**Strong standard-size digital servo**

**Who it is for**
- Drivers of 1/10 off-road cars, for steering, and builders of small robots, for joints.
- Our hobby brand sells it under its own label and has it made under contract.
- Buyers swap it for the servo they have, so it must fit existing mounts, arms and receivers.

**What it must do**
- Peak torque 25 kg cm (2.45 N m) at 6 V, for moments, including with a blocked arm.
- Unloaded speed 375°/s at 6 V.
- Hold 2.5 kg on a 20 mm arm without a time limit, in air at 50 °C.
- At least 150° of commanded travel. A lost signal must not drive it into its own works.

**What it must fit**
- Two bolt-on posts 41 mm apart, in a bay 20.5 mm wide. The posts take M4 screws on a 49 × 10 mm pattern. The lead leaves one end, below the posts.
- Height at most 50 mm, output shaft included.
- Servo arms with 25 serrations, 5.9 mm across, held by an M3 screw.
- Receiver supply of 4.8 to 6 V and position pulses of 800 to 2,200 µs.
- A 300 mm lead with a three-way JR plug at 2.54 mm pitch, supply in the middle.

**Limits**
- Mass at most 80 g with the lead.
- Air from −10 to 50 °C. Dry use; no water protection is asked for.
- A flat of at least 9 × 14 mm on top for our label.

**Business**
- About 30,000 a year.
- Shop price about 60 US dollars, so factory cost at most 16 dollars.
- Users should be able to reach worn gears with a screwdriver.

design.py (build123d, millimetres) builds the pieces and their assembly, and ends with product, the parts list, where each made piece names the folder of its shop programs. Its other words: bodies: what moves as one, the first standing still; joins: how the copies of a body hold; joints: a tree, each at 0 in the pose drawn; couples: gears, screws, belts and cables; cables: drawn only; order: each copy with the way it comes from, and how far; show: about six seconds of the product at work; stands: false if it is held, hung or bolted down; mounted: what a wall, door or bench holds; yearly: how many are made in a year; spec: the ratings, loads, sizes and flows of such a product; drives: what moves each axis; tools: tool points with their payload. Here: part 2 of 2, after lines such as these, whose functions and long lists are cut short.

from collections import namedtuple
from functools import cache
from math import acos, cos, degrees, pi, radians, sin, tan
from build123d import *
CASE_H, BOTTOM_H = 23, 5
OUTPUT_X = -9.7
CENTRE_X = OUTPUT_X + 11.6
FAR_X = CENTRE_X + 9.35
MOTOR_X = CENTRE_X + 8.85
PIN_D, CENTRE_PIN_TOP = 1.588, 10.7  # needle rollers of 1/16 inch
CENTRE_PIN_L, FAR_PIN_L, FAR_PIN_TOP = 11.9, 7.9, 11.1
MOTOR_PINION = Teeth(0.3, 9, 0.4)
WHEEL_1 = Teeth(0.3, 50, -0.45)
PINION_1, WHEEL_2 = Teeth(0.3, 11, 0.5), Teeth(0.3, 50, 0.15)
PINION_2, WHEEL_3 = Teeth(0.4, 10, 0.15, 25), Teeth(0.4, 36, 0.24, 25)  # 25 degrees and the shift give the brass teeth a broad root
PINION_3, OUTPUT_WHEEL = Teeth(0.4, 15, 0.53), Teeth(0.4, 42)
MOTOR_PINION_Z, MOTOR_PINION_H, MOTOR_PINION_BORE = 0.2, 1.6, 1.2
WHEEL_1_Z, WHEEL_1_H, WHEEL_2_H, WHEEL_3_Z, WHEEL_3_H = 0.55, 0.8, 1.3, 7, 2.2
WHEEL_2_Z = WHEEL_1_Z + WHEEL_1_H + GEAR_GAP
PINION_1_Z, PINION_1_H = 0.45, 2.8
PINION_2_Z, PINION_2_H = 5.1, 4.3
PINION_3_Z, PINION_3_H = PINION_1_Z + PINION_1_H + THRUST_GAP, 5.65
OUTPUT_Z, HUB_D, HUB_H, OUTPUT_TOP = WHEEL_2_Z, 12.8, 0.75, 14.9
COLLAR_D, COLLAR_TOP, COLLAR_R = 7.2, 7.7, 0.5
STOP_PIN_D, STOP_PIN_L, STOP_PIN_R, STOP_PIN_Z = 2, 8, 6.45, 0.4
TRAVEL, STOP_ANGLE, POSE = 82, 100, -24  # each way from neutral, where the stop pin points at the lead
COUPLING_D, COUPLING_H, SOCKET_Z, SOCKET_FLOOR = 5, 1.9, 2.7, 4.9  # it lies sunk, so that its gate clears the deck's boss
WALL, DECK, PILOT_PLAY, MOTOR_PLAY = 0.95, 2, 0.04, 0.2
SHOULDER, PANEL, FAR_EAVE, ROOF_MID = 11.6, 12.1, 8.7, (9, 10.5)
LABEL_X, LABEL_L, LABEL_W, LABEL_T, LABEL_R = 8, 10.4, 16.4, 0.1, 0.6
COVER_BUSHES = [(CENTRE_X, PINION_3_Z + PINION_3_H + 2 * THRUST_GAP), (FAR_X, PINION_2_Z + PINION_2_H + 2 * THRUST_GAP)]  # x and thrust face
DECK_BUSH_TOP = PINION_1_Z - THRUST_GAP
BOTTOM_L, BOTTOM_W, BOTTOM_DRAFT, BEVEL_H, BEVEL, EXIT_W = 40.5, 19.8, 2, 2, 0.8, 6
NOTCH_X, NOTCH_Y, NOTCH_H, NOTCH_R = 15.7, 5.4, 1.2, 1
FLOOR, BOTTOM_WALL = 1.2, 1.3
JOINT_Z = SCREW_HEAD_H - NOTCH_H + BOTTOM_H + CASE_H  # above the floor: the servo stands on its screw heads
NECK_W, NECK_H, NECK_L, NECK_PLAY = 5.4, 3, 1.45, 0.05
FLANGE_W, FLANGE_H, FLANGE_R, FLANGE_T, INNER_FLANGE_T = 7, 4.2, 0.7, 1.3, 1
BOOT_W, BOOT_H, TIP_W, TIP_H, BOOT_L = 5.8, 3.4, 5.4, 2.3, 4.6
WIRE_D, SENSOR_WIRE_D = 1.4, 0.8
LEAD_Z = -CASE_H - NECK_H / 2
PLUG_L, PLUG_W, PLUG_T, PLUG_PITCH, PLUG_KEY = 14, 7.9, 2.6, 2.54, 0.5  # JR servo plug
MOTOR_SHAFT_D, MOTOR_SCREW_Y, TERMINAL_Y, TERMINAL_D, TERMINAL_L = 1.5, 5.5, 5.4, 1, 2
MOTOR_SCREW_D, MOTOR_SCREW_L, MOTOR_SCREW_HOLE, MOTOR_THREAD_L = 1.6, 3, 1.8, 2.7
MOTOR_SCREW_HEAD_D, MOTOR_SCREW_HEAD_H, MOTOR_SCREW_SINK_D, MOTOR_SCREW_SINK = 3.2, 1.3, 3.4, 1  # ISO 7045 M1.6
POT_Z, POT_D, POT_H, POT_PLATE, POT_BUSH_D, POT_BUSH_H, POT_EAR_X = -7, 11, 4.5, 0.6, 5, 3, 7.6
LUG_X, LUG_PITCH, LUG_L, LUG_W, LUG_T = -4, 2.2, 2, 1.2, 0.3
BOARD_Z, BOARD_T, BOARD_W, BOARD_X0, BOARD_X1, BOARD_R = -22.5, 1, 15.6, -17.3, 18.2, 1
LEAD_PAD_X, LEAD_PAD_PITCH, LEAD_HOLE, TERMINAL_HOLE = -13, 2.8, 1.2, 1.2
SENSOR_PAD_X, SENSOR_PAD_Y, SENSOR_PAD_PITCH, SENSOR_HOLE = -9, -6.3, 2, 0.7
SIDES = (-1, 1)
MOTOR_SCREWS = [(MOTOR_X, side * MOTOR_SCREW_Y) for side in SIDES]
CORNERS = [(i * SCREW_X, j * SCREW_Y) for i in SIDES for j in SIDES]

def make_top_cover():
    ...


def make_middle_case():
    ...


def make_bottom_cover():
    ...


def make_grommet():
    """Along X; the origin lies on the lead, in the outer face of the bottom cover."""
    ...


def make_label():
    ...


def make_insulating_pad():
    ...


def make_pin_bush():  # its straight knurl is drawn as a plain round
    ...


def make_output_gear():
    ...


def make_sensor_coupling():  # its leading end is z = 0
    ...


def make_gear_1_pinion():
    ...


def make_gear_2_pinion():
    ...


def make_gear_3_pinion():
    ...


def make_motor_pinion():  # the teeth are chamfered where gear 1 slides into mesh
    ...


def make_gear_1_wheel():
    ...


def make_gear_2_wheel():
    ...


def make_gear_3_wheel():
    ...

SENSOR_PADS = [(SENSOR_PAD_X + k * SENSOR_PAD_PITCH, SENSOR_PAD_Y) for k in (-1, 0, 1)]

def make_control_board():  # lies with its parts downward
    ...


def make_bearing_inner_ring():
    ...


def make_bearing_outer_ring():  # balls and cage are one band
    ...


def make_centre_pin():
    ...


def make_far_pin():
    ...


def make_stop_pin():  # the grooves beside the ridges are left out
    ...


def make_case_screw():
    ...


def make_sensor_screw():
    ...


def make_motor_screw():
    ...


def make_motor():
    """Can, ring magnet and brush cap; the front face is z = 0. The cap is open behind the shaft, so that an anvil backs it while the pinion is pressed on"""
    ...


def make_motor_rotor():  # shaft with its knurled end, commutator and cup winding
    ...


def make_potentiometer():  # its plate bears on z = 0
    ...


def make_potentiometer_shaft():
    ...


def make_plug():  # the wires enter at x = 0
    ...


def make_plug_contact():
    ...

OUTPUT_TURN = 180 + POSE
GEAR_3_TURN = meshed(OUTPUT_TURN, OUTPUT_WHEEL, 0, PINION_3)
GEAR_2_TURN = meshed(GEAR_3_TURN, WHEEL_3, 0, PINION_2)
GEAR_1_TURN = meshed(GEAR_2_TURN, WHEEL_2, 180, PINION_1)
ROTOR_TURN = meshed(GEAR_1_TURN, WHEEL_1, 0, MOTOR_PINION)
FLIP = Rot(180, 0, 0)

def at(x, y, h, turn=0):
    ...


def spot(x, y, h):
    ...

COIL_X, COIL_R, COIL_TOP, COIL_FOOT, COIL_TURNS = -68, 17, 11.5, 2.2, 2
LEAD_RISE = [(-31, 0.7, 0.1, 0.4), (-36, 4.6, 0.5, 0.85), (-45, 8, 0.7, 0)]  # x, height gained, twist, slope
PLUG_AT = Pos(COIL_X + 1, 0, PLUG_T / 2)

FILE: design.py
def lead(k):
    """One wire from its pad to its contact: k is -1 for the signal, 0 for the supply, 1 for ground."""
    across, z = k * WIRE_D, JOINT_Z + LEAD_Z
    way = [(spot(LEAD_PAD_X, k * LEAD_PAD_PITCH, BOARD_Z - BOARD_T), [-0.8, -0.2 * k, -0.5])]
    way += [([x - BOTTOM_L / 2, across, z], [-1, 0, 0]) for x in (NECK_L + INNER_FLANGE_T, -FLANGE_T - BOOT_L)]
    way += [([x, across * cos(twist), z + rise + across * sin(twist)], [-1, 0, slope]) for x, rise, twist, slope in LEAD_RISE]
    steps = 8 * COIL_TURNS
    for i in range(steps + 1):
        a, h = 2 * pi * i / 8, COIL_TOP + (COIL_FOOT - COIL_TOP) * i / steps
        way.append(([COIL_X - COIL_R * sin(a), COIL_R * cos(a), h + across], [-cos(a), -sin(a), -0.04 * (i < steps)]))
    way.append(([COIL_X - COIL_R / 2 - across * 0.7, COIL_R / 2, COIL_FOOT + across * 0.7], [0, -1, 0]))
    way += [([COIL_X + x, -k * PLUG_PITCH, PLUG_T / 2], [1, 0, 0]) for x in (0, 2)]
    return [["case", point, heading] for point, heading in way]


LOOP_X, LOOP_Z, LOOP_STEP, WIRE_BEND = -4, -18, 1.5, 3


def sensor_wire(k):
    """From its lug to its pad, in a loop that lets the board be drawn out of the case."""
    pad_x, pad_y = SENSOR_PADS[k + 1][0], -SENSOR_PAD_Y
    lug_x, lug_y, z = OUTPUT_X + LUG_X, k * LUG_PITCH, LOOP_Z - k * LOOP_STEP
    y = lug_y - 1
    way = [(spot(lug_x, lug_y, POT_Z - POT_H - LUG_L), [0, 0, -1]), (spot(lug_x + WIRE_BEND + 1, y, z), [1, 0, 0]), (spot(LOOP_X, y, z), [1, 0, 0]),
           (spot(LOOP_X + (pad_y - y) / 2, (pad_y + y) / 2, z), [0, 1, 0]), (spot(pad_x + WIRE_BEND, pad_y, z), [-1, 0, 0]), (spot(pad_x, pad_y, BOARD_Z), [0, 0, -1])]
    return [["case", point, heading] for point, heading in way]


if __name__ == "__main__":
    inner_ring, outer_ring = make_bearing_inner_ring(), make_bearing_outer_ring()
    bush, case_screw, motor_screw, contact = make_pin_bush(), make_case_screw(), make_motor_screw(), make_plug_contact()
    underside = -CASE_H - BOTTOM_H
    assembly = Compound(children=[
        at(0, 0, 0) * make_middle_case(),  # Middle case-1
        at(0, 0, 0) * make_top_cover(),  # Top cover-1
        at(0, 0, underside) * make_bottom_cover(),  # Bottom cover-1
        *[at(x, y, underside + NOTCH_H) * FLIP * case_screw for x, y in CORNERS],  # Case screw
        at(LABEL_X, 0, PANEL - LABEL_T) * make_label(),  # Label-1
        *[place * bush for place in (*[at(x, 0, z) for x, z in COVER_BUSHES], at(CENTRE_X, 0, DECK_BUSH_TOP) * FLIP)],  # Pin bush
        at(CENTRE_X, 0, CENTRE_PIN_TOP - CENTRE_PIN_L) * make_centre_pin(),  # Centre pin-1
        at(FAR_X, 0, FAR_PIN_TOP - FAR_PIN_L) * make_far_pin(),  # Far pin-1
        at(OUTPUT_X, 0, OUTPUT_Z, OUTPUT_TURN) * make_output_gear(),  # Output gear-1
        at(OUTPUT_X, 0, STOP_PIN_Z, OUTPUT_TURN) * Pos(STOP_PIN_R, 0) * make_stop_pin(),  # Stop pin-1
        at(OUTPUT_X, 0, OUTPUT_Z + SOCKET_FLOOR, OUTPUT_TURN) * FLIP * make_sensor_coupling(),  # Sensor coupling-1
        *[at(OUTPUT_X, 0, OUTPUT_Z + h) * inner_ring for h in (0, COLLAR_TOP)],  # Bearing inner ring
        *[at(OUTPUT_X, 0, OUTPUT_Z + h) * outer_ring for h in (0, COLLAR_TOP)],  # Bearing outer ring
        at(CENTRE_X, 0, WHEEL_3_Z, GEAR_3_TURN) * make_gear_3_wheel(),  # Gear 3 wheel-1
        at(CENTRE_X, 0, PINION_3_Z + PINION_3_H, GEAR_3_TURN) * FLIP * make_gear_3_pinion(),  # Gear 3 pinion-1
        at(FAR_X, 0, WHEEL_2_Z, GEAR_2_TURN) * make_gear_2_wheel(),  # Gear 2 wheel-1
        at(FAR_X, 0, PINION_2_Z, GEAR_2_TURN) * make_gear_2_pinion(),  # Gear 2 pinion-1
        at(CENTRE_X, 0, WHEEL_1_Z, GEAR_1_TURN) * make_gear_1_wheel(),  # Gear 1 wheel-1
        at(CENTRE_X, 0, PINION_1_Z, GEAR_1_TURN) * make_gear_1_pinion(),  # Gear 1 pinion-1
        at(MOTOR_X, 0, MOTOR_PINION_Z, ROTOR_TURN) * make_motor_pinion(),  # Motor pinion-1
        at(MOTOR_X, 0, -DECK) * make_motor(),  # Motor-1
        at(MOTOR_X, 0, -DECK) * make_motor_rotor(),  # Motor rotor-1
        *[at(x, y, -MOTOR_SCREW_SINK) * motor_screw for x, y in MOTOR_SCREWS],  # Motor screw, thread lock
        at(OUTPUT_X, 0, POT_Z) * make_potentiometer(),  # Potentiometer-1
        at(OUTPUT_X, 0, POT_Z, OUTPUT_TURN) * make_potentiometer_shaft(),  # Potentiometer shaft-1
        at(OUTPUT_X + POT_EAR_X, 0, POT_Z - POT_PLATE) * FLIP * make_sensor_screw(),  # Sensor screw-1
        at(0, 0, BOARD_Z) * FLIP * make_control_board(),  # Control board-1
        at(0, 0, underside + FLOOR) * make_insulating_pad(),  # Insulating pad-1
        at(-BOTTOM_L / 2, 0, LEAD_Z) * make_grommet(),  # Grommet-1
        PLUG_AT * make_plug(),  # Plug-1
        *[PLUG_AT * Pos(1, k * PLUG_PITCH) * contact for k in (-1, 0, 1)],  # Plug contact
    ])

ABOVE, BELOW = [0, 0, 1], [0, 0, -1]
CASE = {"material": "PA6-GF30", "finish": "#2b2c2e plastic"}
BRASS = {"material": "brass C360", "finish": "brass"}
GEAR_STEEL = "case-hardening steel 16MnCr5"
HARD_STEEL = {"material": "bearing steel 100Cr6", "finish": "steel"}
MOTOR = "coreless brushed DC motor 1620, 6 V, 23400 rpm, 20 mNm stall, knurled shaft"
POTENTIOMETER = "servo potentiometer 5 kOhm linear, 11 mm, 220 degrees"
BEARING = "ball bearing MR106 open 6x10x2.5"
PLUG = "JR servo plug, 3 ways at 2.54 mm, with crimp contacts"


def put(*copies, way=ABOVE, travel=25):
    return {"put": list(copies), "from": way, "travel": travel}


def group(name, first, *steps):
    return {"group": name, "steps": [{"put": first}, *steps]}


def shaft_joint(name, x, h):
    return {"name": name, "type": "hinge", "on": "case", "moves": name, "at": spot(x, 0, h), "axis": ABOVE}


product = {
    "name": "Standard-size digital robot servo, 25 kg cm",
    "yearly": 30000,
    "pieces": {
        "Middle case": {"folder": "middle_case", **CASE},
        "Top cover": {"folder": "top_cover", **CASE},
        "Bottom cover": {"folder": "bottom_cover", **CASE},
        "Label": {"folder": "label", "material": "PET", "finish": "#f0a030 plastic"},
        "Pin bush": {"folder": "pin_bush", **BRASS},
        "Output gear": {"folder": "output_gear", "material": GEAR_STEEL, "finish": "blackened steel"},
        "Sensor coupling": {"folder": "sensor_coupling", "material": "acetal (POM)", "finish": "#e8e0b8 plastic"},
        "Gear 3 wheel": {"folder": "gear_3_wheel", **BRASS},
        "Gear 3 pinion": {"folder": "gear_3_pinion", "material": GEAR_STEEL, "finish": "steel"},
        "Gear 2 wheel": {"folder": "gear_2_wheel", **BRASS},
        "Gear 2 pinion": {"folder": "gear_2_pinion", "material": GEAR_STEEL, "finish": "dark grey steel"},
        "Gear 1 wheel": {"folder": "gear_1_wheel", "material": "free-cutting steel 11SMnPb30", "finish": "steel"},
        "Gear 1 pinion": {"folder": "gear_1_pinion", **BRASS},
        "Motor pinion": {"folder": "motor_pinion", **BRASS},
        "Control board": {"folder": "control_board", "material": "FR4", "finish": "green plastic"},
        "Insulating pad": {"folder": "insulating_pad", "material": "foam", "finish": "dark grey foam"},
        "Grommet": {"folder": "grommet", "material": "TPE", "finish": "black rubber"},
        "Case screw": {"bought": "TAPPING 2x34", "finish": "zinc steel"},
        "Sensor screw": {"bought": "TAPPING 2x6"},
        "Motor screw, thread lock": {"bought": "ISO7045 M1.6x3", "finish": "blackened steel"},
        "Centre pin": {"bought": "hardened ground pin, needle roller 1/16 x 15/32 inch", **HARD_STEEL, "grams": 0.18},
        "Far pin": {"bought": "hardened ground pin, needle roller 1/16 x 5/16 inch", **HARD_STEEL, "grams": 0.12},
        "Stop pin": {"bought": "grooved pin ISO 8742 2 x 8, centre grooved", "material": "free-cutting steel 11SMnPb30", "finish": "steel", "grams": 0.19},
        "Bearing inner ring": {"bought": BEARING, **HARD_STEEL, "grams": 0.2},
        "Bearing outer ring": {"bought": BEARING, **HARD_STEEL, "grams": 0.4},
        "Motor": {"bought": MOTOR, "material": "steel", "finish": "zinc steel", "grams": 20,
                  "threads": [{"male": False, "d": MOTOR_SCREW_D, "pitch": 0.35, "from": [0, side * MOTOR_SCREW_Y, 0], "to": [0, side * MOTOR_SCREW_Y, -MOTOR_THREAD_L]} for side in SIDES]},
        "Motor rotor": {"bought": MOTOR, "material": "steel", "finish": "copper", "grams": 2.8},
        "Potentiometer": {"bought": POTENTIOMETER, "material": "steel", "finish": "zinc steel", "grams": 1.4},
        "Potentiometer shaft": {"bought": POTENTIOMETER, "material": "brass C360", "finish": "brass", "grams": 0.9},
        "Plug": {"bought": PLUG, "material": "PA6", "finish": "black plastic", "grams": 0.25},
        "Plug contact": {"bought": PLUG, "material": "phosphor bronze", "finish": "brass", "grams": 0.08},
    },
    "bodies": {
        "case": ["Middle case-1"],
        "output": ["Output gear-1", "Stop pin-1", "Sensor coupling-1", "Potentiometer shaft-1", "Bearing outer ring-1", "Bearing inner ring-2"],
        "gear 3": ["Gear 3 wheel-1", "Gear 3 pinion-1"],
        "gear 2": ["Gear 2 wheel-1", "Gear 2 pinion-1"],
        "gear 1": ["Gear 1 wheel-1", "Gear 1 pinion-1"],
        "rotor": ["Motor rotor-1", "Motor pinion-1"],
    },
    # The gear pins are captive between deck and cover, and the turning ring of each bearing slips onto the output gear.
    # Label and pad are self-adhesive. The wires are soldered to board and lugs, and crimped in the contacts.
    "joins": [
        *[[f"Gear {n} pinion-1", f"Gear {n} wheel-1", "press"] for n in (1, 2, 3)],
        ["Motor pinion-1", "Motor rotor-1", "press"],
        ["Stop pin-1", "Output gear-1", "press"],
        ["Sensor coupling-1", "Output gear-1", "press"],
        ["Potentiometer shaft-1", "Sensor coupling-1", "press"],
        ["Bearing inner ring-1", "Middle case-1", "press"],
        ["Bearing outer ring-2", "Top cover-1", "press"],
        *[[f"Pin bush-{n}", "Top cover-1", "press"] for n in (1, 2)],
        ["Pin bush-3", "Middle case-1", "press"],
        ["Control board-1", "Motor-1", "solder"],
        ["Insulating pad-1", "Bottom cover-1", "glue"],
        ["Label-1", "Top cover-1", "glue"],
    ],
    # The output's range is what the pulses command; the stop pin meets its cradles only at STOP_ANGLE.
    "joints": [
        {**shaft_joint("output", OUTPUT_X, OUTPUT_Z + COLLAR_TOP), "range": [-TRAVEL - POSE, TRAVEL - POSE]},
        shaft_joint("gear 3", CENTRE_X, WHEEL_3_Z),
        shaft_joint("gear 2", FAR_X, WHEEL_3_Z),
        shaft_joint("gear 1", CENTRE_X, WHEEL_2_Z),
        shaft_joint("rotor", MOTOR_X, -DECK),
    ],
    "couples": [
        {"follows": "gear 3", "drive": "output", "ratio": -OUTPUT_WHEEL.count / PINION_3.count, "between": ["Gear 3 pinion-1", "Output gear-1"]},
        {"follows": "gear 2", "drive": "gear 3", "ratio": -WHEEL_3.count / PINION_2.count, "between": ["Gear 2 pinion-1", "Gear 3 wheel-1"]},
        {"follows": "gear 1", "drive": "gear 2", "ratio": -WHEEL_2.count / PINION_1.count, "between": ["Gear 1 pinion-1", "Gear 2 wheel-1"]},
        {"follows": "rotor", "drive": "gear 1", "ratio": -WHEEL_1.count / MOTOR_PINION.count, "between": ["Motor pinion-1", "Gear 1 wheel-1"]},
    ],
    # Stall is for moments only: it takes the centre pin to 0.85 of yield, and the C360 teeth of gear 3's wheel to 0.95 with the whole load on one tip.
    # The lasting torque is what the closed case can cool: it takes 1.4 A, or 1.9 W in the hot winding, which then stands 60 K over the air.
    "drives": [{"joint": "output", "by": ["Motor-1", "Motor rotor-1"], "rated": 0.5, "peak": 2.45, "speed": 375, "brake": False}],
    "tools": [{"on": "Output gear-1", "at": spot(OUTPUT_X, 0, OUTPUT_Z + OUTPUT_TOP), "payload_kg": 2.5}],
    # Supply: 4.8 to 6 V from the receiver on the red and black wires, 0.35 A running free, 3.6 A stalled when cool and 5.5 A when hot, 14 A as a brief peak.
    # Logic: 3.3 V, 5 mA, from the regulator on the board. Command: pulses of 800 to 2200 us on the yellow wire, to the controller.
    # Motor: H-bridge on the board, through the motor's two soldered terminals. It drives both ways and brakes, and its dead time is made by its own parts.
    # Protection: a shunt under the bridge and a thermistor under the motor's cap, both to the controller's converter.
    # Potentiometer: 3.3 V, wiper to the controller's converter, and ground, on three wires. There is no holding brake, fan, fuse or stop button.
    # The controller's program closes the loop, holds the speed to 375 degrees/s, and limits the motor's current by its temperature, from 5.3 A cool to 5.8 A hot.
    # It folds the current back to 1.4 A after 2 s of stall, or after 0.5 s when the motor is hot; it is left out
    "cables": [
        *[{"d": WIRE_D, "finish": f"{colour} plastic", "through": lead(k)} for k, colour in ((-1, "#f5b020"), (0, "#c01828"), (1, "black"))],
        *[{"d": SENSOR_WIRE_D, "finish": f"{colour} plastic", "through": sensor_wire(k)} for k, colour in ((-1, "black"), (0, "white"), (1, "red"))],
    ],
    # The lead is threaded through the grommet and all wires are soldered before the board goes in; the gears are greased
    # before the top cover, and the contacts are crimped before they latch in the plug. These steps are left out
    "order": [
        {"put": ["Middle case-1"]},
        put("Pin bush-3", travel=5),
        group("motor", ["Motor-1", "Motor rotor-1"], put("Motor pinion-1", travel=5)),
        put("@motor", way=BELOW, travel=30),
        put(*[f"Motor screw, thread lock-{n}" for n in (1, 2)], travel=10),
        put("Potentiometer-1", "Potentiometer shaft-1", way=BELOW, travel=35),
        put("Sensor screw-1", way=BELOW),
        put("Centre pin-1", "Far pin-1", travel=15),
        group("gear 1", ["Gear 1 wheel-1"], put("Gear 1 pinion-1", travel=5)),
        put("@gear 1", travel=15),
        put("Bearing inner ring-1", "Bearing outer ring-1", travel=10),
        group("output", ["Output gear-1"], put("Stop pin-1", travel=15), put("Sensor coupling-1", way=BELOW, travel=10)),
        put("@output", travel=15),
        group("gear 2", ["Gear 2 wheel-1"], put("Gear 2 pinion-1", travel=5)),
        put("@gear 2", travel=20),
        group("gear 3", ["Gear 3 wheel-1"], put("Gear 3 pinion-1", way=BELOW, travel=5)),
        put("@gear 3", travel=20),
        group("top", ["Top cover-1"], put("Pin bush-1", "Pin bush-2", way=BELOW, travel=15), put("Bearing inner ring-2", "Bearing outer ring-2", way=BELOW, travel=15), put("Label-1", travel=5)),
        put("@top"),
        put("Control board-1", way=BELOW, travel=10),
        put("Grommet-1", way=BELOW, travel=10),
        group("bottom", ["Bottom cover-1"], put("Insulating pad-1", travel=10)),
        put("@bottom", way=BELOW, travel=10),
        put(*[f"Case screw-{n}" for n in (1, 2, 3, 4)], way=BELOW, travel=40),
        put("Plug-1", *[f"Plug contact-{n}" for n in (1, 2, 3)], travel=10),
    ],
    "show": [{"move": {"output": angle - POSE}, "seconds": seconds} for angle, seconds in ((0, 0.5), (60, 0.8), (-60, 1.2), (TRAVEL, 1.3), (-TRAVEL, 1.4), (POSE, 0.8))],
    "stands": False,
    "mounted": ["Top cover-1"],
    "spec": {"grams": 69, "volts": 6, "celsius": [-10, 50], "ambient": 50, "mates": [["Output gear-1", "M3"]], "loads": [{"joint": "output", "newton_metres": 2.45}]},
}
